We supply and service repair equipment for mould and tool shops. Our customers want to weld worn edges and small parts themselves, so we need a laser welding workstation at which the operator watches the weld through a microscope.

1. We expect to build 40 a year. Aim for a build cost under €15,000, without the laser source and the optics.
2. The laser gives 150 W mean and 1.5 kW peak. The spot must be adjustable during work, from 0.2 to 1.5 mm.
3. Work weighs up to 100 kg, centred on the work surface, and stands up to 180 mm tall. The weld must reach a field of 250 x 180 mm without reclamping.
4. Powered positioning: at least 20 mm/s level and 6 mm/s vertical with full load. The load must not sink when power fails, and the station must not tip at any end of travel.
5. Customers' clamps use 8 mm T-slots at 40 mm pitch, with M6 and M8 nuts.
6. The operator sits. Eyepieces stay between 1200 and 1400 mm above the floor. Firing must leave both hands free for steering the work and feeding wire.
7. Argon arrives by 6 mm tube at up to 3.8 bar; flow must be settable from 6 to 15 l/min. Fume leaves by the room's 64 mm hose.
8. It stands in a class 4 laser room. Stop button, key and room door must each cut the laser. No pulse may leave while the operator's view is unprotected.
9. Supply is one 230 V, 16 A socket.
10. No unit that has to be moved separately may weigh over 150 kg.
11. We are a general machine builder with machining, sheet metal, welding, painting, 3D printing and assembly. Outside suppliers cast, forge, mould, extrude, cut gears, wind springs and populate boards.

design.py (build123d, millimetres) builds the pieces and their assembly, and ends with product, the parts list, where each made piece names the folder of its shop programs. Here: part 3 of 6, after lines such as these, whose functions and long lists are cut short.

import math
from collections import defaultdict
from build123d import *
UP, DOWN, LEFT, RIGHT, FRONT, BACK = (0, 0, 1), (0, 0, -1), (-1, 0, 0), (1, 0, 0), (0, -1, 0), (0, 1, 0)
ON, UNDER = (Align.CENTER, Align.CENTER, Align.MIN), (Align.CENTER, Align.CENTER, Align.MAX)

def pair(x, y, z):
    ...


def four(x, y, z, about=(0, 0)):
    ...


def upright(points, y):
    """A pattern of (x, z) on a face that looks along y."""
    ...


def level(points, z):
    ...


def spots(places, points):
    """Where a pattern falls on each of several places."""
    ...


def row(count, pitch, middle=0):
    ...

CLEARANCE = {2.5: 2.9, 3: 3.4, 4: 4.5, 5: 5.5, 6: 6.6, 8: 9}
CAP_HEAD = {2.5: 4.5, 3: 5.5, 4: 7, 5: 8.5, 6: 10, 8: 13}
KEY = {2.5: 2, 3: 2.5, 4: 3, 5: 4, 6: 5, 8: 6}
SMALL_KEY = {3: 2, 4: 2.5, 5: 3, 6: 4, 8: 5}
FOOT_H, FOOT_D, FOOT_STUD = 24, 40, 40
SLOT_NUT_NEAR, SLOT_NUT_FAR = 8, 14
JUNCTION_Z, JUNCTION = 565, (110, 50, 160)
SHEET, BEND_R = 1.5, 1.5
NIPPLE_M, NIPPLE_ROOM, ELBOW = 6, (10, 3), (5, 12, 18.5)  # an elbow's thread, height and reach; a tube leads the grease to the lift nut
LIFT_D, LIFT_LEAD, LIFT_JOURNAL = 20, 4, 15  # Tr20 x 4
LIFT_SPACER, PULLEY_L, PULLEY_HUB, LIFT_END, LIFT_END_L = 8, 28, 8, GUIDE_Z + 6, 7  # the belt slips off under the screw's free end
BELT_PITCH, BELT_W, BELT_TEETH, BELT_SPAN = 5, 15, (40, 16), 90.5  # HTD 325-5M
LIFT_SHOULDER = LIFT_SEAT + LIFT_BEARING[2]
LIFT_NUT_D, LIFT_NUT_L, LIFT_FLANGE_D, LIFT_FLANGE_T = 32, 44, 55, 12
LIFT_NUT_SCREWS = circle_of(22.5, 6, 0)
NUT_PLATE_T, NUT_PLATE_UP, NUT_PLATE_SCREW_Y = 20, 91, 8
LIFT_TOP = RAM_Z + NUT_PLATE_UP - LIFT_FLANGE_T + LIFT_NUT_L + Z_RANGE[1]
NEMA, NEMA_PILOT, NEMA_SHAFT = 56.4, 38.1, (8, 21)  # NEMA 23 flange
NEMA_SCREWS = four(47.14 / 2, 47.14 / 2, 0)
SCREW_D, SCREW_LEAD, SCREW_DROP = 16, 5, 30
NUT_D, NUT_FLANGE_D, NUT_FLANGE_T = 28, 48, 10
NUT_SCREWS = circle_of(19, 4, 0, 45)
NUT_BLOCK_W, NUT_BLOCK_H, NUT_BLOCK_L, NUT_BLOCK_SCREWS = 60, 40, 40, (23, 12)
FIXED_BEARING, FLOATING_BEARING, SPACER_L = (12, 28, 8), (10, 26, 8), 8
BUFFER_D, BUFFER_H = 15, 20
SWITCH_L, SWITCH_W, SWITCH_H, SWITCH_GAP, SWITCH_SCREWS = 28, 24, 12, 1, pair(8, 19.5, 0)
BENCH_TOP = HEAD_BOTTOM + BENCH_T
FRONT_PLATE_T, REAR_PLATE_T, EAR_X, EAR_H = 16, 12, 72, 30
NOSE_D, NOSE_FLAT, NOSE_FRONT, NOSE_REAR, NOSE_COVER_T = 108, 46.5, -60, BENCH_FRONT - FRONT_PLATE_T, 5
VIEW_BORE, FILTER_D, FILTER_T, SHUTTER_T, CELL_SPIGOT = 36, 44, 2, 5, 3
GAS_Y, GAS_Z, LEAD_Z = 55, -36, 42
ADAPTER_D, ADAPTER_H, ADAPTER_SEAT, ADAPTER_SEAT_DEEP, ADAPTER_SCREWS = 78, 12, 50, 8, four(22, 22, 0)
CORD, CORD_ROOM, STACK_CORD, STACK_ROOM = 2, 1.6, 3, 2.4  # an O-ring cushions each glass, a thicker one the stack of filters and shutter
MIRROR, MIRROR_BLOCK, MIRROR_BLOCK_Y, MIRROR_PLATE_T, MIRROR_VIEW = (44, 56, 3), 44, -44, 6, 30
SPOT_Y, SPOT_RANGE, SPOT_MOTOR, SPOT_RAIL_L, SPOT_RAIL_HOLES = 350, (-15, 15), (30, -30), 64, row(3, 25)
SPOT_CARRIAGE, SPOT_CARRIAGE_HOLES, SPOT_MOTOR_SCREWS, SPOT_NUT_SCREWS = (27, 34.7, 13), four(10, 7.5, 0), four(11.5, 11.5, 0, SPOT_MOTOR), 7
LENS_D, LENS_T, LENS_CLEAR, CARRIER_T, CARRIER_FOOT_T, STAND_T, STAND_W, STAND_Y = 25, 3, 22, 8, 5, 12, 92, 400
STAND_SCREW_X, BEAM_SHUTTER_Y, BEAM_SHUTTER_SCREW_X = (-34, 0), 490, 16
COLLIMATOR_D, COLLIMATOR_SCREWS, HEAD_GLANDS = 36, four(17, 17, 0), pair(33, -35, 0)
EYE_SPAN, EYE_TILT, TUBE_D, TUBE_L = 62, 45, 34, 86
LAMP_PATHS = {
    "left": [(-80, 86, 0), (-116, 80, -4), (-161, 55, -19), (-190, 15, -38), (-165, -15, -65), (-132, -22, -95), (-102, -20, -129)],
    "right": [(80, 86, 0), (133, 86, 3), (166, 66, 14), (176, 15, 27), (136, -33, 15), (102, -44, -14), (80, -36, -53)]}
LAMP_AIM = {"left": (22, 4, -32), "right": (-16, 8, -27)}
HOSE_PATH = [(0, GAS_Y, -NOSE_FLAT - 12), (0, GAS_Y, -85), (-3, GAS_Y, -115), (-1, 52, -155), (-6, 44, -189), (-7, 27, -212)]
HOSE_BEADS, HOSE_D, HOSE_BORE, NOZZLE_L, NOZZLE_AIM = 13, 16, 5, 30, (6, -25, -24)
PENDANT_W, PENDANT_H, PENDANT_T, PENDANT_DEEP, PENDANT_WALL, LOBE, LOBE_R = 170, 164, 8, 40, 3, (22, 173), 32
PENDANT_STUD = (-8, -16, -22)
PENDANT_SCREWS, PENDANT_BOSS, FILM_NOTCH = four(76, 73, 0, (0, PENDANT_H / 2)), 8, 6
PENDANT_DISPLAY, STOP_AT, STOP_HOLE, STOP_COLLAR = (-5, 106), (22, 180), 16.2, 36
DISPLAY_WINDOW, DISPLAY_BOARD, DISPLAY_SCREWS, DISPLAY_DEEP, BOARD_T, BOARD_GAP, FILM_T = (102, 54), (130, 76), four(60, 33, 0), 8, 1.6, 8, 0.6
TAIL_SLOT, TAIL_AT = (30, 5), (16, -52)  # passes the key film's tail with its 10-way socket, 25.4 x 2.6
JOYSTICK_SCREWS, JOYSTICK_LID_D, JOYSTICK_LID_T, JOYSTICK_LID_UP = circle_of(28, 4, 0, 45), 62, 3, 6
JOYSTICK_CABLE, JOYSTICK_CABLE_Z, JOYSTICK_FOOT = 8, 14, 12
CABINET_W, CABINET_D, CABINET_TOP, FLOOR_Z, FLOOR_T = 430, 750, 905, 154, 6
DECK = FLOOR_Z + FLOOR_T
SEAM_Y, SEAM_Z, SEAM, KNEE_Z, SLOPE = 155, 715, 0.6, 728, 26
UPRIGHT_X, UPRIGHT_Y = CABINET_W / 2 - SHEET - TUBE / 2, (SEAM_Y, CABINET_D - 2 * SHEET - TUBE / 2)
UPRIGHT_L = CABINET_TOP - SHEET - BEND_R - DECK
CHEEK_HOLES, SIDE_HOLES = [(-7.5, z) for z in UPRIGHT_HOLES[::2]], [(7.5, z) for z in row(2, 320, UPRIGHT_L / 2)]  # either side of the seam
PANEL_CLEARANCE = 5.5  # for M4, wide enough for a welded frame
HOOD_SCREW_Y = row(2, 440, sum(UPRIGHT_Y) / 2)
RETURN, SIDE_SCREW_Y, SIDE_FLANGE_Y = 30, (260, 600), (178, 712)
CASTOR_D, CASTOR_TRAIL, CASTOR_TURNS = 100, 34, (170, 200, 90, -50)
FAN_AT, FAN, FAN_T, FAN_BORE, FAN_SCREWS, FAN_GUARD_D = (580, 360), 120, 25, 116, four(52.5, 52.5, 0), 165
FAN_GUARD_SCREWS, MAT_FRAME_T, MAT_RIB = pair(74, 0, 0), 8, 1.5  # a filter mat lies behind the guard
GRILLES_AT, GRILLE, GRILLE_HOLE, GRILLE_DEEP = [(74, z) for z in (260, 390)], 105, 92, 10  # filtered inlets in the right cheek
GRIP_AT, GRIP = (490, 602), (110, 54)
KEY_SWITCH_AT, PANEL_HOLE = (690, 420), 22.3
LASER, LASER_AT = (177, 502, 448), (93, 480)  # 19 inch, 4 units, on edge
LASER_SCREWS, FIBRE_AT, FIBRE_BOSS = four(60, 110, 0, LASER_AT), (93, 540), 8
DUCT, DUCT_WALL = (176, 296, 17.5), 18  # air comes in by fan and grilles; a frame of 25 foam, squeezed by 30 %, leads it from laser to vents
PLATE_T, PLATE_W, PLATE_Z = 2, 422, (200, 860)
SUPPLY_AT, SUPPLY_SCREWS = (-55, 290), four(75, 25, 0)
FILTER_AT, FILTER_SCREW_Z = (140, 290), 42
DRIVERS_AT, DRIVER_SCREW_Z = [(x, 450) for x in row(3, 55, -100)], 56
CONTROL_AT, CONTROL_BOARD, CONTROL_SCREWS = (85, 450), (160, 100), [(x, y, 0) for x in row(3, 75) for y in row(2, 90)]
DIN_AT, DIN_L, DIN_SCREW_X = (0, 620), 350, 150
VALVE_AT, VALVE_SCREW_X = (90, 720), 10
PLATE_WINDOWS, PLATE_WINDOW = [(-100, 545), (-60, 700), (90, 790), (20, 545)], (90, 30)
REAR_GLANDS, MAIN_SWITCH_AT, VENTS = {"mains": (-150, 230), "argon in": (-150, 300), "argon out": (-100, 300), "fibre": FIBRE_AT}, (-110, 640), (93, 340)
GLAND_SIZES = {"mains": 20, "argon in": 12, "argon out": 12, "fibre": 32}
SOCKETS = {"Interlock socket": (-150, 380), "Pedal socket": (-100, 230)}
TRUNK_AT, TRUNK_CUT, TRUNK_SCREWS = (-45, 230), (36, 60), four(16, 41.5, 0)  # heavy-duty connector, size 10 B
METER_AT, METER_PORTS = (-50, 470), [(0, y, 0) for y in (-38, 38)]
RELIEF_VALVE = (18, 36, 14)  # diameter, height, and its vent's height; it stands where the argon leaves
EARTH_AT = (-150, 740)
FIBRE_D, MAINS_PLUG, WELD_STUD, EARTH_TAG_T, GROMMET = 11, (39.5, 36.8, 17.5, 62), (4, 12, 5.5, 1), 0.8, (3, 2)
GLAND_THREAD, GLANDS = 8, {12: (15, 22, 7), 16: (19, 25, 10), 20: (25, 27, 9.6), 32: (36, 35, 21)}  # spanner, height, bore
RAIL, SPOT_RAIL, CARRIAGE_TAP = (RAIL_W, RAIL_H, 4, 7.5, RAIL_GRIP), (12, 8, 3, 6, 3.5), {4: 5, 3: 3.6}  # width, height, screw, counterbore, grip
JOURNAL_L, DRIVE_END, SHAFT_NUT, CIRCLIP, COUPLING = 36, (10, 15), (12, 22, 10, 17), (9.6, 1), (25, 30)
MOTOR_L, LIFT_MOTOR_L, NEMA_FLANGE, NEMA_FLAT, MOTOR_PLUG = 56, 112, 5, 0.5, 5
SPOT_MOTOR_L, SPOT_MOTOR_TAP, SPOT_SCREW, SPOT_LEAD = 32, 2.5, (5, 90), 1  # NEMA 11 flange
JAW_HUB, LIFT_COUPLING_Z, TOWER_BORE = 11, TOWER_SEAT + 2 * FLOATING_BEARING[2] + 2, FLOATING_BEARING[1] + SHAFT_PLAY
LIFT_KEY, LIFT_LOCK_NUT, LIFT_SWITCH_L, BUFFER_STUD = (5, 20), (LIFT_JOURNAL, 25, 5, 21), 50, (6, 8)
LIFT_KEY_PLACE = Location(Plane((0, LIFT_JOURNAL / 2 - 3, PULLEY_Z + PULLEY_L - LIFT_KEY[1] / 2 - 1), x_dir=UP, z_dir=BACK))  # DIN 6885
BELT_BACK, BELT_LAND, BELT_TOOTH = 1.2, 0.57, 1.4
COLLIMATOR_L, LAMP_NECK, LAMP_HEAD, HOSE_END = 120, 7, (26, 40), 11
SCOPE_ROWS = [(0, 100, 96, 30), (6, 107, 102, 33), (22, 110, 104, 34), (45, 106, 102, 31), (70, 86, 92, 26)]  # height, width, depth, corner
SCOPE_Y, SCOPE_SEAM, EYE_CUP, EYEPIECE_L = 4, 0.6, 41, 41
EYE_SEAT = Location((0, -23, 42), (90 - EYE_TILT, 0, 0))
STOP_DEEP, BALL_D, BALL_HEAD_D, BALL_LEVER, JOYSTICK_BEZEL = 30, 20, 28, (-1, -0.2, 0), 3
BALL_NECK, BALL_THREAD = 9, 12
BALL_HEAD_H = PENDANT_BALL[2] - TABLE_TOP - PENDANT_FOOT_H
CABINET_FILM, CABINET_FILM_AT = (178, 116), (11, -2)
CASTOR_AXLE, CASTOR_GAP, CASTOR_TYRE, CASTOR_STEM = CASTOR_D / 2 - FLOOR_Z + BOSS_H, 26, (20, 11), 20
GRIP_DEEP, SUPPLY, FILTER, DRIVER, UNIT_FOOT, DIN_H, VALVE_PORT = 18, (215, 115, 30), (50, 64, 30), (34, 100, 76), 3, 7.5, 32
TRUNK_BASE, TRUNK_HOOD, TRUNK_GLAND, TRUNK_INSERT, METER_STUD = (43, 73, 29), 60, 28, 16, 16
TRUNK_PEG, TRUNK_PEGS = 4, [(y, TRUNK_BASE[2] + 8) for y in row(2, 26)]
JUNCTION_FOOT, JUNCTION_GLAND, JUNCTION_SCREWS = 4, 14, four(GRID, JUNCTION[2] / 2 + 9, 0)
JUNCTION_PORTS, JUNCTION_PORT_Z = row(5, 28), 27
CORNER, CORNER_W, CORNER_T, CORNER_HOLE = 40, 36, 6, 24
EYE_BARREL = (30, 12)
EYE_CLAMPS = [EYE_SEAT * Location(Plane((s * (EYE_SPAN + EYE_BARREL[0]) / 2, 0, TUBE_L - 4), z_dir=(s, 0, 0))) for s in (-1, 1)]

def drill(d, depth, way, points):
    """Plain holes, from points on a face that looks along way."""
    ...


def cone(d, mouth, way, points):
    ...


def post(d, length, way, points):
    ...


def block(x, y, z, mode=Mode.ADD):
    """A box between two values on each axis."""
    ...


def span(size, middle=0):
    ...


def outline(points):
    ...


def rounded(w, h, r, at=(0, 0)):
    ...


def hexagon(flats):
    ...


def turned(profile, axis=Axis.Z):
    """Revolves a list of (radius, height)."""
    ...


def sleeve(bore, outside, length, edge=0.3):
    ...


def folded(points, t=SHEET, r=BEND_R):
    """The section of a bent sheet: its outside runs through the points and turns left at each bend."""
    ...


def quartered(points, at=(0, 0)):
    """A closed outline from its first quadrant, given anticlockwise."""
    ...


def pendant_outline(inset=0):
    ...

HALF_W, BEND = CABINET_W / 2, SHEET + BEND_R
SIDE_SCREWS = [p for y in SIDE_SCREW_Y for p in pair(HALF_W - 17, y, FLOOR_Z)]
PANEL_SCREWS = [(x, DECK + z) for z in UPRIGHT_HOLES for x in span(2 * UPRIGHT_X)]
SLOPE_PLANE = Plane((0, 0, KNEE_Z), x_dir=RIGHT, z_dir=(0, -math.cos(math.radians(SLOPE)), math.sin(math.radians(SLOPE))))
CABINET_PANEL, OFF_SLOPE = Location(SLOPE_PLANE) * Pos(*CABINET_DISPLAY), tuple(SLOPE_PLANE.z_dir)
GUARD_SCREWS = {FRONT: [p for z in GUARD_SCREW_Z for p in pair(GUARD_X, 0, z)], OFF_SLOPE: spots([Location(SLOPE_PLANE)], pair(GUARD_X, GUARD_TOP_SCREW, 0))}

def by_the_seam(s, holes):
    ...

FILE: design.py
def make_cabinet_front():
    lean, low, end = math.tan(math.radians(SLOPE)), DECK + SEAM, SEAM_Y - SEAM / 2
    brow, knee = (CABINET_TOP - KNEE_Z) * lean, KNEE_Z - BEND
    with BuildPart() as front:
        extrude(Plane.YZ * folded([(end, CABINET_TOP), (brow, CABINET_TOP), (0, KNEE_Z), (0, low)]), HALF_W - SHEET - SEAM, both=True)
        for s in (-1, 1):
            block((s * (HALF_W - BEND), s * HALF_W), (0, 20), (low, KNEE_Z + 2), Mode.SUBTRACT)
            with Locations(Location(SLOPE_PLANE) * Pos(s * HALF_W, 0)):
                Box(2 * BEND, 16, 4 * SHEET, mode=Mode.SUBTRACT)  # bend relief
        extrude(Plane.XY.offset(low) * folded([(-HALF_W, 20), (-HALF_W, 0), (HALF_W, 0), (HALF_W, 20)]), knee - low, dir=UP)
        cheek = outline([(BEND, low), (end, low), (end, CABINET_TOP), (brow, CABINET_TOP), (BEND, KNEE_Z + BEND / lean)])
        for s, way in ((-1, LEFT), (1, RIGHT)):
            extrude(Plane.YZ.offset(s * (HALF_W - SHEET)) * cheek, SHEET, dir=way)
            drill(PANEL_CLEARANCE, SHEET, way, by_the_seam(s, CHEEK_HOLES))
        for at in GRILLES_AT:
            extrude(Plane.YZ.offset(HALF_W) * rounded(GRILLE_HOLE, GRILLE_HOLE, 2, at), -SHEET, mode=Mode.SUBTRACT)
        for way, points in GUARD_SCREWS.items():
            drill(CLEARANCE[5], SHEET, way, points)
        extrude(Plane(CABINET_PANEL) * rounded(*DISPLAY_WINDOW, 3.5), -SHEET, mode=Mode.SUBTRACT)
        extrude(Plane(CABINET_PANEL) * rounded(*TAIL_SLOT, 2.4, TAIL_AT), -SHEET, mode=Mode.SUBTRACT)
        drill(4.2, SHEET, OFF_SLOPE, spots([CABINET_PANEL], DISPLAY_SCREWS))
    return front.part


def rear_return(s):
    """The flange of a side that wraps round the rear upright."""
    y, corners = CABINET_D - SHEET, [(HALF_W, CABINET_D - 30), (HALF_W, CABINET_D - SHEET), (HALF_W - RETURN, CABINET_D - SHEET)]
    return folded(corners if s > 0 else [(-x, v) for x, v in corners[::-1]])


def make_cabinet_hood():
    low, start, end = SEAM_Z + SEAM, SEAM_Y + SEAM / 2, CABINET_D - SHEET - BEND
    with BuildPart() as hood:
        extrude(Plane.XZ.offset(-start) * folded([(HALF_W, low), (HALF_W, CABINET_TOP), (-HALF_W, CABINET_TOP), (-HALF_W, low)]), end - start, dir=BACK)
        block(span(CABINET_W - 2 * BEND), (end, CABINET_D), (CABINET_TOP - SHEET, CABINET_TOP))
        for s in (-1, 1):
            extrude(Plane.XY.offset(low) * rear_return(s), CABINET_TOP - 2 * BEND - low, dir=UP)
        drill(PANEL_CLEARANCE, SHEET, UP, [p for y in HOOD_SCREW_Y for p in pair(UPRIGHT_X, y, CABINET_TOP)])
        drill(PANEL_CLEARANCE, SHEET, BACK, upright(PANEL_SCREWS[4:], CABINET_D - SHEET))
    return hood.part


def cabinet_side(s):
    corners = [(HALF_W - RETURN, DECK), (HALF_W, DECK), (HALF_W, SEAM_Z), (HALF_W - RETURN, SEAM_Z)]
    with BuildPart() as side:
        section = folded(corners if s > 0 else [(-x, z) for x, z in corners[::-1]])
        extrude(Plane.XZ.offset(-SIDE_FLANGE_Y[0]) * section, SIDE_FLANGE_Y[1] - SIDE_FLANGE_Y[0], dir=BACK)
        block((s * HALF_W, s * (HALF_W - SHEET)), (SEAM_Y + SEAM / 2, CABINET_D - 20), (DECK + BEND, SEAM_Z - BEND))
        extrude(Plane.XY.offset(DECK + BEND) * rear_return(s), SEAM_Z - DECK - 2 * BEND, dir=UP)
        drill(6.4, SHEET, DOWN, [(x, y, DECK) for x, y, _ in SIDE_SCREWS if x * s > 0])  # clinch nuts
        drill(PANEL_CLEARANCE, SHEET, BACK, upright([p for p in PANEL_SCREWS[:4] if p[0] * s > 0], CABINET_D - SHEET))
        drill(PANEL_CLEARANCE, SHEET, (s, 0, 0), by_the_seam(s, SIDE_HOLES))
    return side.part


def on_left_side(at):
    return Location(Plane((-HALF_W, *at), x_dir=FRONT, z_dir=LEFT))


def make_cabinet_left_side():
    with BuildPart() as side:
        add(cabinet_side(-1))
        drill(FAN_BORE, SHEET, LEFT, [(-HALF_W, *FAN_AT)])
        drill(4, SHEET, LEFT, spots([on_left_side(FAN_AT)], FAN_SCREWS))  # clinch studs
        drill(5.4, SHEET, LEFT, spots([on_left_side(FAN_AT)], FAN_GUARD_SCREWS))  # clinch nuts
        drill(PANEL_HOLE, SHEET, LEFT, [(-HALF_W, *KEY_SWITCH_AT)])
        extrude(Plane(on_left_side(GRIP_AT)) * rounded(GRIP[0] - 10, GRIP[1] - 10, 3), -SHEET, mode=Mode.SUBTRACT)
    return side.part


def make_cabinet_right_side():
    with BuildPart() as side:
        add(cabinet_side(1))
        extrude(Plane.YZ.offset(HALF_W) * rounded(GRIP[0] - 10, GRIP[1] - 10, 3, GRIP_AT), -SHEET, mode=Mode.SUBTRACT)
    return side.part


def on_rear(at):
    return Location(Plane((at[0], CABINET_D, at[1]), x_dir=LEFT, z_dir=BACK))


def make_cabinet_rear():
    with BuildPart() as rear:
        with BuildSketch(Plane.XZ.offset(-CABINET_D)):
            add(rounded(CABINET_W - 2 * BEND, UPRIGHT_L - 2 * SEAM, 3, (0, DECK + UPRIGHT_L / 2)))
            with Locations(VENTS), GridLocations(70, 16, 2, 16):
                SlotOverall(60, 6, mode=Mode.SUBTRACT)
            add(rounded(*TRUNK_CUT, 3, TRUNK_AT), mode=Mode.SUBTRACT)
        extrude(amount=SHEET, dir=FRONT)
        drill(PANEL_CLEARANCE, SHEET, BACK, upright(PANEL_SCREWS, CABINET_D))
        drill(PANEL_HOLE, SHEET, BACK, upright([MAIN_SWITCH_AT], CABINET_D))
        drill(16.2, SHEET, BACK, upright(SOCKETS.values(), CABINET_D))
        drill(CLEARANCE[4], SHEET, BACK, spots([on_rear(TRUNK_AT)], TRUNK_SCREWS))
        drill(12.2, SHEET, BACK, spots([on_rear(METER_AT)], METER_PORTS))
        for name, at in REAR_GLANDS.items():
            drill(GLAND_SIZES[name] + 0.2, SHEET, BACK, upright([at], CABINET_D))
    return rear.part


def make_fan_guard():
    with BuildPart() as guard:
        with BuildSketch():
            Circle(FAN_GUARD_D / 2)
            for r in row(6, 8, 35):
                for turn in range(0, 360, 90):
                    gap = math.degrees(4.5 / r)
                    SlotArc(Edge.make_circle(r, start_angle=turn + gap, end_angle=turn + 90 - gap), 5, mode=Mode.SUBTRACT)
        extrude(amount=SHEET)
        drill(CLEARANCE[4], SHEET, DOWN, FAN_GUARD_SCREWS)
    return guard.part


DRIVER_SCREWS = [(x, z + dz) for x, z in DRIVERS_AT for dz in span(2 * DRIVER_SCREW_Z)]
FILTER_SCREWS = [(FILTER_AT[0], z) for z in span(2 * FILTER_SCREW_Z, FILTER_AT[1])]
DIN_SCREWS = [(x, DIN_AT[1]) for x in span(2 * DIN_SCREW_X, DIN_AT[0])]
VALVE_SCREWS = [(x, VALVE_AT[1]) for x in span(2 * VALVE_SCREW_X, VALVE_AT[0])]


def make_mounting_plate():
    with BuildPart() as plate:
        with BuildSketch():
            add(rounded(PLATE_W, PLATE_Z[1] - PLATE_Z[0], 5, (0, sum(PLATE_Z) / 2)))
            with Locations(*PLATE_WINDOWS):
                SlotOverall(*PLATE_WINDOW, mode=Mode.SUBTRACT)
        extrude(amount=-PLATE_T)
        drill(PANEL_CLEARANCE, PLATE_T, UP, level(PANEL_SCREWS, 0))
        drill(CLEARANCE[4], PLATE_T, UP, spots([Pos(*SUPPLY_AT)], SUPPLY_SCREWS) + level(VALVE_SCREWS, 0))
        drill(5.4, PLATE_T, UP, level(DRIVER_SCREWS + FILTER_SCREWS + DIN_SCREWS, 0))  # clinch nuts
        drill(4, PLATE_T, UP, [(*EARTH_AT, 0)])  # clinch stud
        drill(4.2, PLATE_T, UP, spots([Pos(*CONTROL_AT)], CONTROL_SCREWS))  # clinch standoffs
    return plate.part


# ---------------------------------------------------------------- fasteners
def socket(flats, top, deep):
    extrude(Plane.XY.offset(top) * hexagon(flats), -deep, mode=Mode.SUBTRACT)


def shank(m, length):
    tip = min(0.12 * m, 0.6)
    return [(0, -length), (m / 2 - tip, -length), (m / 2, tip - length)]


def make_cap_screw(m, length):
    r = CAP_HEAD[m] / 2
    with BuildPart() as screw:
        turned([*shank(m, length), (m / 2, 0), (r, 0), (r, 0.9 * m), (r - 0.09 * m, m), (0, m)])
        socket(KEY[m], m, 0.55 * m)
    return screw.part


def make_button_screw(m, length):
    with BuildPart() as screw:
        turned([*shank(m, length), (m / 2, 0), (0.95 * m, 0), (0.95 * m, 0.08 * m), (0.75 * m, 0.36 * m), (0.38 * m, 0.55 * m), (0, 0.55 * m)])
        socket(SMALL_KEY[m], 0.55 * m, 0.33 * m)
    return screw.part


def make_countersunk_screw(m, length):
    with BuildPart() as screw:
        turned([*shank(m, length), (m / 2, -0.62 * m), (1.12 * m, 0), (0, 0)])
        socket(SMALL_KEY[m], 0, 0.44 * m)
    return screw.part


def make_set_screw(m, length):
    with BuildPart() as screw:
        turned([*shank(m, length), (m / 2, 0), (0, 0)])
        socket(m / 2, 0, min(0.7 * m, length / 2))
    return screw.part


def make_tapping_screw(d, length):
    with BuildPart() as screw:
        turned([(0, -length), (0.3, -length), (d / 2, 0.8 * d - length), (d / 2, 0), (2.75, 0), (2.75, 1.4), (1.8, 2.4), (0, 2.4)])
        for slot in ((3, 0.7), (0.7, 3)):
            block(span(slot[0]), span(slot[1]), (1.2, 2.4), Mode.SUBTRACT)
    return screw.part


def make_hexagon_bolt(m, length, flats, high):
    with BuildPart() as bolt:
        turned([*shank(m, length), (m / 2, 0), (0, 0)])
        extrude(hexagon(flats), high)
    return bolt.part


def make_thumb_screw(m, length, head, knurl, collar=0):
    with BuildPart() as screw:
        turned([*shank(m, length), (m / 2, 0), (0, 0)])
        post(2 * m, collar + knurl, UP, [(0, 0, 0)])
        post(head, knurl, UP, [(0, 0, collar)])
        with Locations((0, 0, collar)), PolarLocations(head / 2, 2 * head):
            Box(0.6, 0.6, knurl, rotation=(0, 0, 45), align=ON, mode=Mode.SUBTRACT)
    return screw.part


def make_grease_nipple():
    with BuildPart() as nipple:
        turned([(1, -5), (NIPPLE_M / 2, -5), (NIPPLE_M / 2, 0), (1, 0)])
        extrude(hexagon(7), NIPPLE_ROOM[1])
        cone(2, 6, UP, [(0, 0, NIPPLE_ROOM[1])])
    return nipple.part

def make_grease_elbow():
    thread, high, reach = ELBOW
    with BuildPart() as elbow:
        post(NIPPLE_M, thread, DOWN, [(0, 0, 0)])
        extrude(hexagon(10), 4)
        post(10.5, high + 1.25, UP, [(0, 0, 4)])
        post(10, reach, RIGHT, [(0, 0, high)])
        drill(2.8, thread + high + 1.4, DOWN, [(0, 0, -thread)])
        drill(4.2, reach, RIGHT, [(reach, 0, high)])
    return elbow.part


def make_stud(m, length):
    with BuildPart() as stud:
        turned([*shank(m, length), (m / 2, 0), (0, 0)])
    return stud.part


def make_nut(m, flats, high):
    with BuildPart() as nut:
        extrude(hexagon(flats), high)
        Hole(m / 2)
    return nut.part


def make_ring(bore, outside, high):
    with BuildPart() as ring:
        Cylinder(outside / 2, high, align=ON)
        Hole(bore / 2)
    return ring.part


def make_slot_nut(m):
    half = [(4.35, -6.4), (6.75, -4), (6.75, 0), (3.9, 0), (3.9, 1.2)]
    with BuildPart() as nut:
        extrude(Plane.YZ.offset(-SLOT_NUT_NEAR) * outline(half + [(-y, z) for y, z in half[::-1]]), SLOT_NUT_NEAR + SLOT_NUT_FAR, dir=RIGHT)
        Hole(m / 2)
    return nut.part


def make_corner_bracket():
    with BuildPart() as bracket:
        extrude(Plane.XZ * outline([(0, 0), (CORNER, 0), (CORNER, CORNER_T), (CORNER_T, CORNER), (0, CORNER)]), CORNER_W / 2, both=True)
        block((CORNER_T, CORNER), span(CORNER_W - 8), (CORNER_T, CORNER), Mode.SUBTRACT)
        drill(CLEARANCE[8], CORNER_T, DOWN, [(CORNER_HOLE, 0, 0)])
        drill(CLEARANCE[8], CORNER_T, LEFT, [(0, 0, CORNER_HOLE)])
    return bracket.part


def make_nylon_insert_nut():
    with BuildPart() as nut:
        extrude(hexagon(7), 3.2)
        Cylinder(3.3, 5, align=ON)
        Hole(2)
    return nut.part


def make_clinch_nut(m, shank_d, outside):
    with BuildPart() as nut:
        turned([(m / 2, -0.9), (shank_d / 2, -0.9), (shank_d / 2, 0), (outside / 2, 0), (outside / 2, 2), (m / 2, 2)])
    return nut.part


def make_weld_stud():
    m, length, flange, high = WELD_STUD
    with BuildPart() as stud:
        Cylinder(flange / 2, high, align=ON)
        Cylinder(m / 2, length, align=ON)
    return stud.part


def make_window_grommet():
    (w, h), (rim, lip) = PLATE_WINDOW, GROMMET
    with BuildPart() as grommet:
        for out, z, high in ((0, -PLATE_T, PLATE_T), (rim, 0, lip), (rim, -PLATE_T - lip, lip)):
            with BuildSketch(Plane.XY.offset(z)):
                SlotOverall(w + 2 * out, h + 2 * out)
                SlotOverall(w - 2 * lip, h - 2 * lip, mode=Mode.SUBTRACT)
            extrude(amount=high)
    return grommet.part


def make_hexagon_standoff():
    with BuildPart() as standoff:
        extrude(hexagon(5.5), BOARD_GAP)
        post(3, 6, DOWN, [(0, 0, 0)])
        drill(3, 6, UP, [(0, 0, BOARD_GAP)])
    return standoff.part


def make_o_ring(outside, cord=CORD):
    with BuildPart() as ring:
        Torus((outside - cord) / 2, cord / 2)
    return ring.part


def make_cord_grip():
    r = JOYSTICK_CABLE / 2
    with BuildPart() as grip:
        turned([(2.5, -JOYSTICK_FOOT - 3), (r - 0.5, -JOYSTICK_FOOT - 3), (r + 0.7, -JOYSTICK_FOOT), (r, -JOYSTICK_FOOT), (r, 0), (r + 2, 0), (r + 2, 2), (r, 3), (r - 0.5, 14), (2.5, 14)])
    return grip.part


def make_cable_clip(d, m, t, at, wide):
    with BuildPart() as clip:
        block((-wide / 2, at[0]), span(wide), (0, t))
        post(2 * at[2], wide, BACK, [(at[0], -wide / 2, at[2])])
        drill(d, wide, BACK, [(at[0], wide / 2, at[2])])
        drill(CLEARANCE[m], t, DOWN, [(0, 0, 0)])
    return clip.part


def make_gland(m, cable=None):
    flats, high, bore = GLANDS[m]
    r = flats / 2
    with BuildPart() as gland:
        turned([(0, -GLAND_THREAD), (m / 2, -GLAND_THREAD), (m / 2, 0), (0.9 * r, 0), (0.9 * r, 6), (1.1 * r, 6), (1.1 * r, high - 6), (0.8 * r, high), (0, high)])
        extrude(hexagon(flats), 3.5)
        Hole((cable or bore) / 2)
    return gland.part


# ---------------------------------------------------------------- bearings, guides and drives
def parting(size):
    return size[0] + 0.32 * (size[1] - size[0])


def make_inner_ring(size):
    return make_ring(size[0], parting(size), size[2])


def make_outer_ring(size):
    with BuildPart() as ring:
        turned(sleeve(parting(size) + 0.6, size[1], size[2]))
    return ring.part


def make_shaft_nut(m, outside, high, face):
    with BuildPart() as nut:
        turned([(m / 2, 0), (face / 2, 0), (outside / 2, 1), (outside / 2, high), (m / 2, high)])
        with PolarLocations(outside / 2, 4):
            Box(4, 4, 2 * high, mode=Mode.SUBTRACT)
    return nut.part


def make_circlip():
    with BuildPart() as clip:
        with BuildSketch():
            with Locations((0, -0.35)):
                Circle(6.3)
            with Locations((0, 6.3)):
                RectangleRounded(7, 3.6, 1)
            Circle(CIRCLIP[0] / 2, mode=Mode.SUBTRACT)
            Rectangle(1, 10, align=(Align.CENTER, Align.MIN), mode=Mode.SUBTRACT)
        extrude(amount=CIRCLIP[1])
    return clip.part


def rail_section(w, h, play=0):
    half = [(w / 2 + play, -play), (w / 2 + play, 0.45 * h), (0.37 * w + play, 0.58 * h), (0.37 * w + play, 0.68 * h), (w / 2 + play, 0.8 * h), (w / 2 + play, h + play)]
    return Plane.YZ * outline(half + [(-y, z) for y, z in half[::-1]])


def make_rail(size, length, holes):
    w, h, m, head, grip = size
    with BuildPart() as rail:
        extrude(rail_section(w, h), length / 2, both=True)
        drill(m + 0.5, h, UP, [(x, 0, h) for x in holes])
        drill(head, h - grip, UP, [(x, 0, h) for x in holes])
    return rail.part


def make_carriage(rail, size, holes, end_cap):
    w, length, high = size
    with BuildPart() as carriage:
        block(span(length - 2 * end_cap), span(w), (0.17 * high, high))
        block(span(length), span(w - 1), (0.17 * high, high - 1))  # end caps with wipers
        extrude(rail_section(*rail[:2], 0.15), length / 2, both=True, mode=Mode.SUBTRACT)
        drill(rail[2], CARRIAGE_TAP[rail[2]], UP, level(holes, high))
    return carriage.part


def make_buffer():
    with BuildPart() as buffer:
        turned([*shank(*BUFFER_STUD), (BUFFER_STUD[0] / 2, 0), (BUFFER_D / 2, 0), (BUFFER_D / 2, BUFFER_H - 1), (BUFFER_D / 2 - 1, BUFFER_H), (0, BUFFER_H)])
    return buffer.part


def make_limit_switch():
    with BuildPart() as switch:
        extrude(rounded(SWITCH_L, SWITCH_W, 1.5, (0, SWITCH_W / 2)), SWITCH_H)
        drill(CLEARANCE[3], SWITCH_H, DOWN, SWITCH_SCREWS)
    return switch.part


def make_lift_switch():
    with BuildPart() as switch:
        turned([(0, 0), (4, 0), (4, LIFT_SWITCH_L), (2.5, LIFT_SWITCH_L), (2, LIFT_SWITCH_L + 6), (0, LIFT_SWITCH_L + 6)])
    return switch.part


def make_ball_screw(thread):
    r, journal, end, groove = SCREW_D / 2, FIXED_BEARING[0] / 2, FLOATING_BEARING[0] / 2, thread + FLOATING_BEARING[2]
    with BuildPart() as screw:
        turned([*shank(DRIVE_END[0], JOURNAL_L + DRIVE_END[1]), (DRIVE_END[0] / 2, -JOURNAL_L), (journal, -JOURNAL_L), (journal, 0), (r - 0.8, 0), (r, 0.8),
                (r, thread - 0.8), (r - 0.8, thread), (end, thread), (end, groove), (CIRCLIP[0] / 2, groove), (CIRCLIP[0] / 2, groove + 1.1), (end, groove + 1.1),
                (end, groove + 2.5), (end - 0.5, groove + 3), (0, groove + 3)])
    return screw.part


def make_ball_nut():
    with BuildPart() as nut:
        with BuildSketch():
            Circle(NUT_FLANGE_D / 2)
            Rectangle(NUT_FLANGE_D, NUT_BLOCK_H, mode=Mode.INTERSECT)
        extrude(amount=-NUT_FLANGE_T)
        turned(sleeve(SCREW_D, NUT_D, NUT_BLOCK_L))
        Hole(SCREW_D / 2 + 0.03)
        drill(CLEARANCE[5], NUT_FLANGE_T, UP, NUT_SCREWS + pair(19, 0, 0))
    return nut.part


def make_coupling():
    (d, length), r = COUPLING, COUPLING[0] / 2
    bellows = [p for z in row(4, 3, length / 2) for p in ((r, z - 0.7), (r - 4, z - 0.7), (r - 4, z + 0.7), (r, z + 0.7))]
    with BuildPart() as coupling:
        turned([(NEMA_SHAFT[0] / 2, 0), (r, 0), *bellows, (r, length), (DRIVE_END[0] / 2, length), (DRIVE_END[0] / 2, length / 2), (NEMA_SHAFT[0] / 2, length / 2)])
        for ends in ((0, 9), (length - 9, length)):
            block((0, d), span(1), ends, Mode.SUBTRACT)  # clamping hubs
    return coupling.part


def make_lift_coupling():
    (d, length), r = COUPLING, COUPLING[0] / 2
    with BuildPart() as coupling:
        turned([(DRIVE_END[0] / 2, 0), (r, 0), (r, length), (NEMA_SHAFT[0] / 2, length), (NEMA_SHAFT[0] / 2, length - JAW_HUB), (DRIVE_END[0] / 2, length - JAW_HUB)])
        for ends in ((0, JAW_HUB), (length - JAW_HUB, length)):
            block((0, d), span(1), ends, Mode.SUBTRACT)  # clamping hubs
    return coupling.part


def make_motor(length):
    corner = NEMA_SCREWS[-1][0] - 4.8
    with BuildPart() as motor:
        extrude(rounded(NEMA, NEMA, 4), -NEMA_FLANGE)
        extrude(Plane.XY.offset(-NEMA_FLANGE) * outline(quartered([(NEMA / 2, corner), (corner + 1, corner), (corner, corner + 1), (corner, NEMA / 2)])), length - NEMA_FLANGE, dir=DOWN)
        post(NEMA_PILOT, 1.6, UP, [(0, 0, 0)])
        block(span(16), (-NEMA / 2 - MOTOR_PLUG, 0), span(10, 8 - length))  # socket
        drill(NEMA_SHAFT[0] + 0.2, length - 3, UP, [(0, 0, 1.6)])
        drill(34, length - 20, UP, [(0, 0, -10)])
        drill(5.1, NEMA_FLANGE, UP, NEMA_SCREWS)
    return motor.part


def make_rotor(length):
    d, out = NEMA_SHAFT
    with BuildPart() as rotor:
        turned([(0, 6 - length), (d / 2, 6 - length), (d / 2, 11 - length), (16.7, 11 - length), (16.7, -11), (d / 2, -11), (d / 2, out - 0.5), (d / 2 - 0.5, out), (0, out)])
        block((d / 2 - NEMA_FLAT, d), span(d), (3, out), Mode.SUBTRACT)
    return rotor.part


def make_lift_screw():
    r, journal = LIFT_D / 2, LIFT_JOURNAL / 2
    with BuildPart() as screw:
        turned([(0, LIFT_END), (journal - 0.5, LIFT_END), (journal, LIFT_END + 0.5), (journal, LIFT_SHOULDER), (r, LIFT_SHOULDER), (r, LIFT_TOP - 1), (r - 1, LIFT_TOP), (0, LIFT_TOP)])
        drill(8, 20, UP, [(0, 0, LIFT_TOP)])
        add(LIFT_KEY_PLACE * make_key(), mode=Mode.SUBTRACT)
    return screw.part


def make_key():
    with BuildPart() as key:
        with BuildSketch():
            SlotOverall(LIFT_KEY[1], LIFT_KEY[0])
        extrude(amount=LIFT_KEY[0])
    return key.part


GREASE_PORT = (0, -LIFT_NUT_D / 2, (NUT_PLATE_T + LIFT_NUT_L - LIFT_FLANGE_T) / 2)


def make_lift_nut():
    with BuildPart() as nut:
        turned(sleeve(LIFT_D, LIFT_NUT_D, LIFT_NUT_L - LIFT_FLANGE_T))
        Cylinder(LIFT_FLANGE_D / 2, LIFT_FLANGE_T, align=UNDER)
        Hole(LIFT_D / 2 + 0.05)
        drill(CLEARANCE[6], LIFT_FLANGE_T, UP, LIFT_NUT_SCREWS)
        drill(NIPPLE_M, LIFT_NUT_D / 2, FRONT, [GREASE_PORT])
    return nut.part


def pitch_radius(teeth):
    return teeth * BELT_PITCH / (2 * math.pi)


def make_pulley(teeth, bore, hub, m, keyway=0):
    r = pitch_radius(teeth) - BELT_LAND
    with BuildPart() as pulley:
        with BuildSketch(Plane.XY.offset(PULLEY_HUB)):
            Circle(r)
            with PolarLocations(r - 0.5, teeth, 0 if keyway else 180 / teeth):
                Circle(BELT_TOOTH + 0.15, mode=Mode.SUBTRACT)
        extrude(amount=PULLEY_L - PULLEY_HUB)
        post(round(2 * r + 5), 1.5, UP, [(0, 0, PULLEY_HUB), (0, 0, PULLEY_L - 1.5)])
        post(hub, PULLEY_HUB, UP, [(0, 0, 0)])
        Hole(bore / 2)
        drill(m, hub / 2, RIGHT, [(hub / 2, 0, PULLEY_HUB / 2)])
        if keyway:
            block((0, bore / 2 + 2.3), span(keyway), (0, PULLEY_L), Mode.SUBTRACT)
    return pulley.part


def make_belt():
    big, small = map(pitch_radius, BELT_TEETH)
    lean = math.asin((big - small) / BELT_SPAN)

    def loop(out):
        a, b = [Vector((r + out) * math.cos(lean), y + (r + out) * math.sin(lean)) for r, y in ((big, 0), (small, BELT_SPAN))]
        return Wire([Edge.make_three_point_arc((0, -big - out), Vector(0, -big - out).rotate(Axis.Z, 45), a), Edge.make_line(a, b),
                     Edge.make_three_point_arc(b, (0, BELT_SPAN + small + out), (-b.X, b.Y)), Edge.make_line((-b.X, b.Y), (-a.X, a.Y)),
                     Edge.make_three_point_arc((-a.X, a.Y), Vector(0, -big - out).rotate(Axis.Z, -45), (0, -big - out))])

    line, count = loop(0), round(loop(0).length / BELT_PITCH)
    with BuildPart() as belt:
        with BuildSketch():
            add(Face(loop(BELT_BACK), [loop(-BELT_LAND)]))
            with Locations(*[line @ (k / count) + Vector(UP).cross(line % (k / count)) * (BELT_LAND + 0.5) for k in range(count)]):
                Circle(BELT_TOOTH)
        extrude(amount=BELT_W / 2, both=True)
    return belt.part


def make_spot_motor():
    with BuildPart() as motor:
        extrude(rounded(28, 28, 2.5), -SPOT_MOTOR_L)
        post(22, 2, UP, [(0, 0, 0)])
        drill(SPOT_SCREW[0] + 0.2, SPOT_MOTOR_L, UP, [(0, 0, 2)])
        drill(2.5, SPOT_MOTOR_TAP, UP, spots([Pos(*SPOT_MOTOR).inverse()], SPOT_MOTOR_SCREWS))
    return motor.part


def make_spot_screw():
    with BuildPart() as screw:
        post(SPOT_SCREW[0], SPOT_SCREW[1] + SPOT_MOTOR_L - 3, UP, [(0, 0, 3 - SPOT_MOTOR_L)])
    return screw.part


def make_spot_nut():
    with BuildPart() as nut:
        post(20, 3, UP, [(0, 0, 0)])
        post(8, CARRIER_T, DOWN, [(0, 0, 0)])
        Hole(SPOT_SCREW[0] / 2 + 0.05)
        drill(CLEARANCE[3], 3, DOWN, pair(SPOT_NUT_SCREWS, 0, 0))
    return nut.part


# ---------------------------------------------------------------- optics and fittings of the head
def make_lens(d, rim, sag):
    """Flat on one side; sag is the height of the other side's crown over its rim."""
    with BuildPart() as lens:
        with BuildSketch(Plane.XZ):
            with BuildLine():
                Polyline((0, rim + sag), (0, 0), (d / 2, 0), (d / 2, rim), (d / 2 - 2, rim))
                TangentArc((0, rim + sag), (d / 2 - 2, rim), tangent=(1, 0))
            make_face()
        revolve(axis=Axis.Z)
    return lens.part


def make_disc(d, thickness):
    with BuildPart() as disc:
        Cylinder(d / 2, thickness, align=ON)
    return disc.part


def make_mirror():
    with BuildPart() as glass:
        Box(*MIRROR, align=ON)
    return glass.part


def make_beam_shutter():
    with BuildPart() as shutter:
        block(span(46), span(30), (BENCH_TOP, 24))
        fillet(shutter.edges().filter_by(Axis.Y).group_by(Axis.Z)[-1], 8)
        drill(14, 30, BACK, [(0, 15, 0)])
        drill(5, 14, DOWN, pair(BEAM_SHUTTER_SCREW_X, 0, BENCH_TOP))
    return shutter.part


def make_collimator():
    r = COLLIMATOR_D / 2
    with BuildPart() as collimator:
        turned([(0, -55), (r - 4, -55), (r - 4, -60), (r - 0.5, -60), (r, -59.5), (r, 20), (r - 2, 20), (r - 2, 55), (10, 55), (10, COLLIMATOR_L - 15), (5, COLLIMATOR_L), (0, COLLIMATOR_L)])  # QBH bayonet and plug
        extrude(rounded(44, 44, 5), 8)
        drill(CLEARANCE[4], 8, DOWN, COLLIMATOR_SCREWS)
    return collimator.part


def make_gas_fitting():
    with BuildPart() as fitting:
        turned([(1.25, -4), (2.5, -4), (2.5, 0), (5.9, 0), (5.9, 16.5), (4.5, 16.5), (4.5, 19), (3, 19), (3, 2), (1.25, 2)])
    return fitting.part


def make_binocular():
    slope, (seam_z, w, d, r) = Plane(EYE_SEAT), SCOPE_ROWS[2]
    with BuildPart() as scope:
        loft([Plane.XY.offset(z) * rounded(*size, (0, SCOPE_Y)) for z, *size in SCOPE_ROWS])
        split(bisect_by=slope, keep=Keep.BOTTOM)
        fillet(scope.faces().filter_by(slope).edges(), 2.5)
        with BuildSketch(Plane.XY.offset(seam_z - 2)), Locations((0, SCOPE_Y)):  # where its two shells meet
            RectangleRounded(w + 2, d + 2, r + 1)
            RectangleRounded(w - 2 * SCOPE_SEAM, d - 2 * SCOPE_SEAM, r - SCOPE_SEAM, mode=Mode.SUBTRACT)
        extrude(amount=SCOPE_SEAM, mode=Mode.SUBTRACT)
        post(TUBE_D, TUBE_L, tuple(slope.z_dir), spots([EYE_SEAT], pair(EYE_SPAN / 2, 0, 0)))
        drill(*EYE_BARREL, tuple(slope.z_dir), spots([EYE_SEAT], pair(EYE_SPAN / 2, 0, TUBE_L)))
        with Locations(*EYE_CLAMPS):
            Cylinder(1.5, 6, mode=Mode.SUBTRACT)
        post(ADAPTER_SEAT - 0.2, ADAPTER_SEAT_DEEP, DOWN, [(0, 0, 0)])
        drill(VIEW_BORE, ADAPTER_SEAT_DEEP, DOWN, [(0, 0, -ADAPTER_SEAT_DEEP)])
    return scope.part


def make_eyepiece():
    r, cup = TUBE_D / 2, EYE_CUP / 2
    with BuildPart() as eyepiece:
        turned([(0, 0), (r, 0), (r, 6), (r + 1.5, 6), (r + 1.5, 20), (r, 20), (r, 25), (cup, 29), (cup, EYEPIECE_L - 1), (cup - 1, EYEPIECE_L), (cup - 3, EYEPIECE_L), (cup - 5, 31), (10, 31), (9, 27), (0, 28)])
        with Locations((0, 0, 13)), PolarLocations(r + 1.5, 18):
            Box(1.6, 2, 12, mode=Mode.SUBTRACT)  # flutes of the dioptre ring
        post(*EYE_BARREL, DOWN, [(0, 0, 0)])
    return eyepiece.part


def make_lamp(side):
    path, aim = LAMP_PATHS[side], Vector(LAMP_AIM[side]).normalized()
    s, (d, length) = math.copysign(1, path[0][0]), LAMP_HEAD
    root = (s * EAR_X, *path[0][1:])
    with BuildPart() as lamp:
        with BuildLine():
            Spline(*path, tangents=((s, 0, 0), aim))
        with BuildSketch(Plane(path[0], z_dir=(s, 0, 0))):
            Circle(LAMP_NECK / 2)
        sweep()
        post(10, 12, (s, 0, 0), [root])
        post(8, 9, (-s, 0, 0), [root])
        with BuildSketch(Plane(Location(Plane(path[-1], z_dir=aim)) * Location(Plane.XZ))):
            Polygon((0, -6), (5, -6), (5, 0), (d / 2, 10), (d / 2, length), (d / 2 - 2, length), (d / 2 - 4, length - 5), (0, length - 5), align=None)
        revolve(axis=Axis(path[-1], aim))
    return lamp.part


def make_gas_hose():
    aim, top, r = Vector(NOZZLE_AIM).normalized(), Vector(0, GAS_Y, -NOSE_FLAT), HOSE_D / 2
    line = Edge.make_spline(HOSE_PATH, tangents=[DOWN, aim])
    joints = [line @ (k / HOSE_BEADS) for k in range(HOSE_BEADS + 1)]
    with BuildPart() as hose:
        for a, b in zip(joints, joints[1:]):
            length = (b - a).length
            with BuildSketch(Plane(Location(Plane(a, z_dir=b - a)) * Location(Plane.XZ))):
                Polygon((0, -2), (r - 3.5, -2), (r - 3, 2), (r, length - 5), (r, length - 2), (r - 1.5, length), (0, length), align=None)
            revolve(axis=Axis(a, b - a))
        extrude(Plane(top) * hexagon(14), -5)
        post(11, (top - joints[0]).length, DOWN, [top])
        post(10, 7, UP, [top])
        post(14, HOSE_END + 1, aim, [joints[-1] - aim])
        with BuildSketch(Plane(top + Vector(0, 0, 8))):
            Circle(HOSE_BORE / 2)
        sweep(path=Wire([Edge.make_line(top + Vector(0, 0, 8), joints[0]), line]), mode=Mode.SUBTRACT)
        drill(8, HOSE_END + 1, aim, [joints[-1] + aim * HOSE_END])
    return hose.part


# ---------------------------------------------------------------- controls
def make_key_film(shape, window_at):
    with BuildPart() as film:
        extrude(shape, FILM_T, dir=UP)
        extrude(rounded(DISPLAY_WINDOW[0] - 4, DISPLAY_WINDOW[1] - 4, 1, window_at), FILM_T, mode=Mode.SUBTRACT)
    return film.part


def make_pendant_film():
    with BuildPart() as film:
        add(make_key_film(pendant_outline(4), PENDANT_DISPLAY))
        drill(STOP_COLLAR + 0.5, FILM_T, DOWN, [(*STOP_AT, 0)])
        with BuildSketch(), Locations(*four(PENDANT_W / 2, PENDANT_H / 2, 0, (0, PENDANT_H / 2))):
            side = PENDANT_W - 2 * (PENDANT_SCREWS[-1][0] - FILM_NOTCH)
            RectangleRounded(side, side, FILM_NOTCH)  # its corners leave the screws free
        extrude(amount=FILM_T, mode=Mode.SUBTRACT)
    return film.part


def make_cabinet_film():
    return make_key_film(rounded(*CABINET_FILM, 6, CABINET_FILM_AT), (0, 0))


def make_keys(keys):
    with BuildPart() as domes:
        with BuildSketch(Plane.XY.offset(FILM_T)):
            for x, y, w, h in keys:
                add(rounded(w, h, 1.5, (x, y)))
        extrude(amount=0.6)
    return domes.part


def make_display():
    with BuildPart() as display:
        Box(*DISPLAY_BOARD, BOARD_T, align=UNDER)
        extrude(rounded(DISPLAY_WINDOW[0] - 1, DISPLAY_WINDOW[1] - 1, 3.5), DISPLAY_DEEP)
        drill(3.2, BOARD_T, UP, DISPLAY_SCREWS)
    return display.part


def make_stop_button():
    with BuildPart() as button:
        turned([(0, -STOP_DEEP), (7.5, -STOP_DEEP), (7.5, -12), (8, -12), (8, 0), (STOP_COLLAR / 2, 0), (STOP_COLLAR / 2, 4), (14, 7), (13, 14), (0, 14)])
    return button.part


def make_stop_head():
    with BuildPart() as head:
        turned([(0, 14), (7, 14), (7, 19), (12, 20), (12, 28), (10, 31), (0, 32)])
    return head.part


def make_panel_switch(front, deep):
    """Key switch or main switch for a 22 mm hole."""
    with BuildPart() as switch:
        turned([(0, -deep), (10.5, -deep), (10.5, -16), (11, -16), (11, 0), (front / 2, 0), (front / 2, 7), (front / 2 - 2, 9), (0, 9)])
        extrude(Plane.YZ * rounded(front - 8, 22, 5, (0, 16)), front / 20, both=True)
    return switch.part


def make_ball_head():
    r, top = BALL_HEAD_D / 2, 5
    with BuildPart() as body:
        turned([(0, -BALL_HEAD_H), (r + 1, -BALL_HEAD_H), (r + 1, 4 - BALL_HEAD_H), (r, 4 - BALL_HEAD_H), (r, top - 3), (r - 3, top), (0, top)])
        post(5, 36, BALL_LEVER, [(0, 0, -6)])
        post(11, 10, BALL_LEVER, [Vector(0, 0, -6) + Vector(BALL_LEVER).normalized() * 32])  # clamp knob
        for s, way in ((-1, LEFT), (1, RIGHT)):  # the screws that lock its base
            post(4, 5, way, [(s * (r - 1), 0, 6 - BALL_HEAD_H)])
            post(9, 3, way, [(s * (r + 3), 0, 6 - BALL_HEAD_H)])
        Sphere(BALL_D / 2 + 0.05, mode=Mode.SUBTRACT)
        drill(8, BALL_THREAD, DOWN, [(0, 0, -BALL_HEAD_H)])
    return body.part


def make_ball_stud():
    neck, r = -PENDANT_STUD[1], BALL_D / 2
    with BuildPart() as stud:
        Sphere(r)
        turned([(0, 0), (BALL_NECK / 2, 0), (BALL_NECK / 2, neck - 3), (r, neck - 3), (r, neck), (4, neck), (4, neck + BALL_THREAD), (0, neck + BALL_THREAD)])
    return stud.part


def make_joystick():
    with BuildPart() as stick:
        turned([(0, -30), (17, -30), (17, 0), (33, 0), (33, 2), (32, JOYSTICK_BEZEL), (23, JOYSTICK_BEZEL), (20, 7), (15, 8), (14, 13), (17.5, 14), (17.5, 44), (15, 48), (9, 48), (9, 52), (0, 53)])
        drill(3.2, JOYSTICK_BEZEL, DOWN, JOYSTICK_SCREWS)
    return stick.part


def make_pedal():
    with BuildPart() as pedal:
        extrude(Plane.XZ * rounded(132, 125, 12, (0, 62.5)), 85, both=True)
        extrude(Plane.XZ.offset(-82) * rounded(126, 118, 9, (0, 63)), 170, mode=Mode.SUBTRACT)
        extrude(Plane.YZ * outline([(-60, 4), (82, 4), (82, 34), (-60, 26)]), 45, both=True)
    return pedal.part


# ---------------------------------------------------------------- cabinet's fittings and electrics
def make_levelling_foot():
    with BuildPart() as foot:
        turned([(0, 0), (FOOT_D / 2, 0), (FOOT_D / 2, 5), (8, FOOT_H - 8), (5, FOOT_H - 8), (5, FOOT_H + FOOT_STUD), (0, FOOT_H + FOOT_STUD)])
        extrude(Plane.XY.offset(FOOT_H) * hexagon(13), -6)
    return foot.part


def make_castor():
    with BuildPart() as castor:
        with BuildSketch(Plane.XZ) as shape:
            Polygon((-18, -30), (18, -12), (CASTOR_TRAIL + 30, -35), (CASTOR_TRAIL + 20, CASTOR_AXLE - 25), (CASTOR_TRAIL - 25, CASTOR_AXLE - 25), (-18, CASTOR_AXLE), align=None)
            fillet(shape.vertices(), 10)
        extrude(amount=CASTOR_GAP / 2 - 1, both=True)
        post(40, 10, DOWN, [(0, 0, 0)])
        post(CASTOR_GAP - 2, 45, DOWN, [(0, 0, 0)])
        post(12, CASTOR_STEM, UP, [(0, 0, 0)])
        drill(10.2, CASTOR_GAP, BACK, [(CASTOR_TRAIL, CASTOR_GAP / 2, CASTOR_AXLE)])
    return castor.part


def make_castor_wheels():
    inner, outer, rim = CASTOR_GAP / 2, CASTOR_GAP / 2 + CASTOR_TYRE[0], CASTOR_D / 2 - CASTOR_TYRE[1]
    half = [(5, inner), (rim, inner), (rim, outer), (rim - 4, outer + 2), (0, outer + 4)]
    with BuildPart() as wheels:
        turned([(r, -z) for r, z in half[::-1]] + half)
    return wheels.part


def make_castor_tyre():
    with BuildPart() as tyre:
        turned(sleeve(CASTOR_D - 2 * CASTOR_TYRE[1], CASTOR_D, CASTOR_TYRE[0], 3))
    return tyre.part


def make_fan():
    with BuildPart() as fan:
        extrude(rounded(FAN, FAN, 6), FAN_T)
        Hole(FAN_BORE / 2)
        post(42, FAN_T, UP, [(0, 0, 0)])
        with PolarLocations(FAN_BORE / 3, 4, 45):
            Box(FAN_BORE / 2 - 8, 4, 3, align=ON)
        with PolarLocations(37, 7), Locations(Location((0, 0, 14), (35, 0, 0))):
            Box(36, 24, 1.5)
        drill(CLEARANCE[4], FAN_T, DOWN, FAN_SCREWS)
    return fan.part


def make_mat_frame():
    with BuildPart() as frame:
        extrude(rounded(FAN, FAN, 6), MAT_FRAME_T)
        Hole(FAN_BORE / 2)
        with PolarLocations(0, 4):
            Box(FAN_BORE / 2 + 1, 3, MAT_RIB, align=(Align.MIN, Align.CENTER, Align.MIN))
        drill(CLEARANCE[4], MAT_FRAME_T, DOWN, FAN_SCREWS)
    return frame.part


def make_grille():
    side = GRILLE_HOLE - 0.4
    with BuildPart() as grille:
        extrude(rounded(GRILLE, GRILLE, 4), 4)
        extrude(rounded(side, side, 2), -GRILLE_DEEP)
        for s in (-1, 1):  # barbs
            extrude(Plane.YZ * outline([(s * side / 2, -SHEET), (s * (side / 2 + 0.7), -SHEET), (s * side / 2, -SHEET - 4)]), 15, both=True)
        extrude(rounded(side - 3, side - 3, 1), -GRILLE_DEEP, mode=Mode.SUBTRACT)
        with BuildSketch(), GridLocations(0, 8, 1, 10):
            Rectangle(side - 8, 5)
        extrude(amount=4, mode=Mode.SUBTRACT)
    return grille.part


def make_grille_mat():
    with BuildPart() as mat:
        extrude(rounded(GRILLE_HOLE - 3.4, GRILLE_HOLE - 3.4, 1), 2 - GRILLE_DEEP)
    return mat.part


def make_trunk_socket():
    w, length, high = TRUNK_BASE
    with BuildPart() as base:
        extrude(rounded(w, length + 20, 4), UNIT_FOOT)
        extrude(rounded(w, length, 5), high)
        extrude(rounded(TRUNK_CUT[0] - 2, TRUNK_CUT[1] - 2, 3), -TRUNK_INSERT)
        for s, way in ((-1, LEFT), (1, RIGHT)):  # locking levers, shut over the hood's pegs
            block((s * w / 2, s * (w / 2 + TRUNK_PEG)), span(40), (10, high + 14))
            drill(TRUNK_PEG, TRUNK_PEG, way, [(s * (w / 2 + TRUNK_PEG), y, z) for y, z in TRUNK_PEGS])
        drill(CLEARANCE[4], UNIT_FOOT, DOWN, TRUNK_SCREWS)
    return base.part


def make_trunk_plug():
    w, length, high = TRUNK_BASE
    with BuildPart() as hood:
        extrude(Plane.XY.offset(high) * rounded(w, length, 5), TRUNK_HOOD)
        fillet(hood.edges().group_by(Axis.Z)[-1], 4)
        post(GLANDS[32][0], TRUNK_GLAND, UP, [(0, 0, high + TRUNK_HOOD)])
        for s, way in ((-1, LEFT), (1, RIGHT)):
            post(TRUNK_PEG, TRUNK_PEG, way, [(s * w / 2, y, z) for y, z in TRUNK_PEGS])
    return hood.part


def make_flow_meter():
    with BuildPart() as meter:
        extrude(rounded(25, 115, 2), 26)
        post(16, 14, UP, level(METER_PORTS[:1], 26))  # needle valve
        post(12, METER_STUD, DOWN, METER_PORTS)
        drill(6, 12, DOWN, level(METER_PORTS, -METER_STUD))
        with Locations((0, 8, 26)), GridLocations(0, 4, 1, 14):
            Box(8, 0.5, 0.6, mode=Mode.SUBTRACT)  # a tick for each l/min
    return meter.part


def make_relief_valve():
    """A bulkhead fitting with a tube at each end; it blows off downward, outside the panel."""
    d, high, vent = RELIEF_VALVE
    with BuildPart() as valve:
        post(d, high, UP, [(0, 0, 0)])
        post(12, GLAND_THREAD, DOWN, [(0, 0, 0)])
        extrude(hexagon(19), 8)
        drill(6, 12, DOWN, [(0, 0, -GLAND_THREAD)])
        drill(6, 12, UP, [(0, 0, high)])
        drill(4, d / 2, FRONT, [(0, -d / 2, vent)])
    return valve.part


def make_grip():
    w, h = GRIP[0] - 10.4, GRIP[1] - 10.4
    with BuildPart() as grip:
        extrude(rounded(*GRIP, 5), 2)
        extrude(rounded(w, h, 3), -GRIP_DEEP)
        for s in (-1, 1):  # barbs
            extrude(Plane.YZ * outline([(s * h / 2, -SHEET), (s * (h / 2 + 0.7), -SHEET), (s * h / 2, -SHEET - 4)]), 15, both=True)
        extrude(Plane.XY.offset(2) * rounded(w - 3, h - 3, 2), -GRIP_DEEP, mode=Mode.SUBTRACT)
    return grip.part


def make_laser():
    w, d, h = LASER
    with BuildPart() as laser:
        extrude(rounded(w, d, 3), h)
        for y, way in ((-d / 2, FRONT), (d / 2, BACK)):
            drill(120, 4, way, [(0, y, z) for z in row(2, 135, VENTS[1] - DECK)])  # fan grilles
        post(24, FIBRE_BOSS, BACK, [(0, d / 2, FIBRE_AT[1] - DECK)])
        drill(6, 14, DOWN, spots([Pos(*LASER_AT).inverse()], LASER_SCREWS))
    return laser.part


def make_air_duct():
    w, h, t = DUCT
    with BuildPart() as duct:
        Box(w, h, t, align=ON)
        Box(w - 2 * DUCT_WALL, h - 2 * DUCT_WALL, t, align=ON, mode=Mode.SUBTRACT)
    return duct.part


def make_round_socket():
    with BuildPart() as socket_:
        turned([(0, -14), (6.5, -14), (6.5, -10), (8, -10), (8, 0), (7, 0), (7, 8), (7.5, 8), (7.5, 28), (6, 30), (0, 30)])  # M12, with its plug
        extrude(hexagon(19), 4)
    return socket_.part


def make_mains_plug():
    (d, nose, deep, length), pin = MAINS_PLUG, 4.8  # CEE 7/7
    with BuildPart() as plug:
        turned([(0, 0), (nose / 2, 0), (nose / 2, deep), (d / 2, deep), (d / 2, deep + 4), (9, 38), (7, 38), (6, length), (0, length)])
        post(pin, 19, DOWN, pair(9.5, 0, 0))
        for s in (-1, 1):
            block(span(9), (s * 15.2, s * nose), (0, deep), Mode.SUBTRACT)  # earth contacts
    return plug.part


def make_power_supply():
    with BuildPart() as supply:
        Box(*SUPPLY, align=ON)
        block((SUPPLY[0] / 2 - 18, SUPPLY[0]), span(SUPPLY[1] - 4), (14, SUPPLY[2]), Mode.SUBTRACT)  # terminal strip
        drill(55, 2, UP, [(-45, 0, SUPPLY[2])])
        drill(4, 5, DOWN, SUPPLY_SCREWS)
    return supply.part


def make_flanged_unit(size, screw_y):
    """Mains filter or stepper driver: a case on a foot with two holes."""
    with BuildPart() as unit:
        Box(*size, align=ON)
        extrude(rounded(size[0], 2 * screw_y + 10, 3), UNIT_FOOT)
        drill(CLEARANCE[4], UNIT_FOOT, DOWN, [(0, y, 0) for y in span(2 * screw_y)])
    return unit.part


def make_din_rail():
    half = [(13.5, 0), (13.5, DIN_H - 1), (17.5, DIN_H - 1), (17.5, DIN_H), (12.5, DIN_H), (12.5, 1)]
    with BuildPart() as rail:
        extrude(Plane.YZ * outline(half + [(-y, z) for y, z in half[::-1]]), DIN_L / 2, both=True)
        drill(CLEARANCE[4], 1, DOWN, pair(DIN_SCREW_X, 0, 0))
    return rail.part

def make_din_unit(w, h, high):
    half = [(14.5, 4), (h / 2, 4), (h / 2, 0.7 * high), (22.5, 0.7 * high), (22.5, high)]
    with BuildPart() as unit:
        extrude(Plane.YZ * outline(half + [(-y, z) for y, z in half[::-1]]), w / 2, both=True)
        block(span(w), span(33.8), (0, DIN_H), Mode.SUBTRACT)
        block(span(w), span(35), (DIN_H - 1, DIN_H), Mode.SUBTRACT)  # clips on a 35 mm rail, EN 60715
    return unit.part


def make_argon_valve():
    with BuildPart() as valve:
        block(span(30), span(26), (0, 22))
        block(span(26), span(22), (22, 58))
        post(12, 2 * VALVE_PORT, RIGHT, [(-VALVE_PORT, 0, 14)])
        drill(6, 12, LEFT, [(-VALVE_PORT, 0, 14)])
        drill(6, 12, RIGHT, [(VALVE_PORT, 0, 14)])
        drill(4, 7, DOWN, pair(VALVE_SCREW_X, 0, 0))
    return valve.part


def make_earth_tag():
    with BuildPart() as tag:
        extrude(rounded(8, 20, 3.9, (0, -6)), EARTH_TAG_T)
        Hole(2.15)
    return tag.part


def make_junction_box():
    w, d, h = JUNCTION
    with BuildPart() as box:
        extrude(rounded(w, h, 6), d)
        extrude(rounded(w, h + 36, 6), JUNCTION_FOOT)
        drill(CLEARANCE[6], JUNCTION_FOOT, DOWN, JUNCTION_SCREWS)
        post(16, w + 2 * JUNCTION_GLAND, RIGHT, [(-w / 2 - JUNCTION_GLAND, y, JUNCTION_PORT_Z) for y in JUNCTION_PORTS])
        post(34, JUNCTION_GLAND, FRONT, [(0, -h / 2, JUNCTION_PORT_Z)])
    return box.part
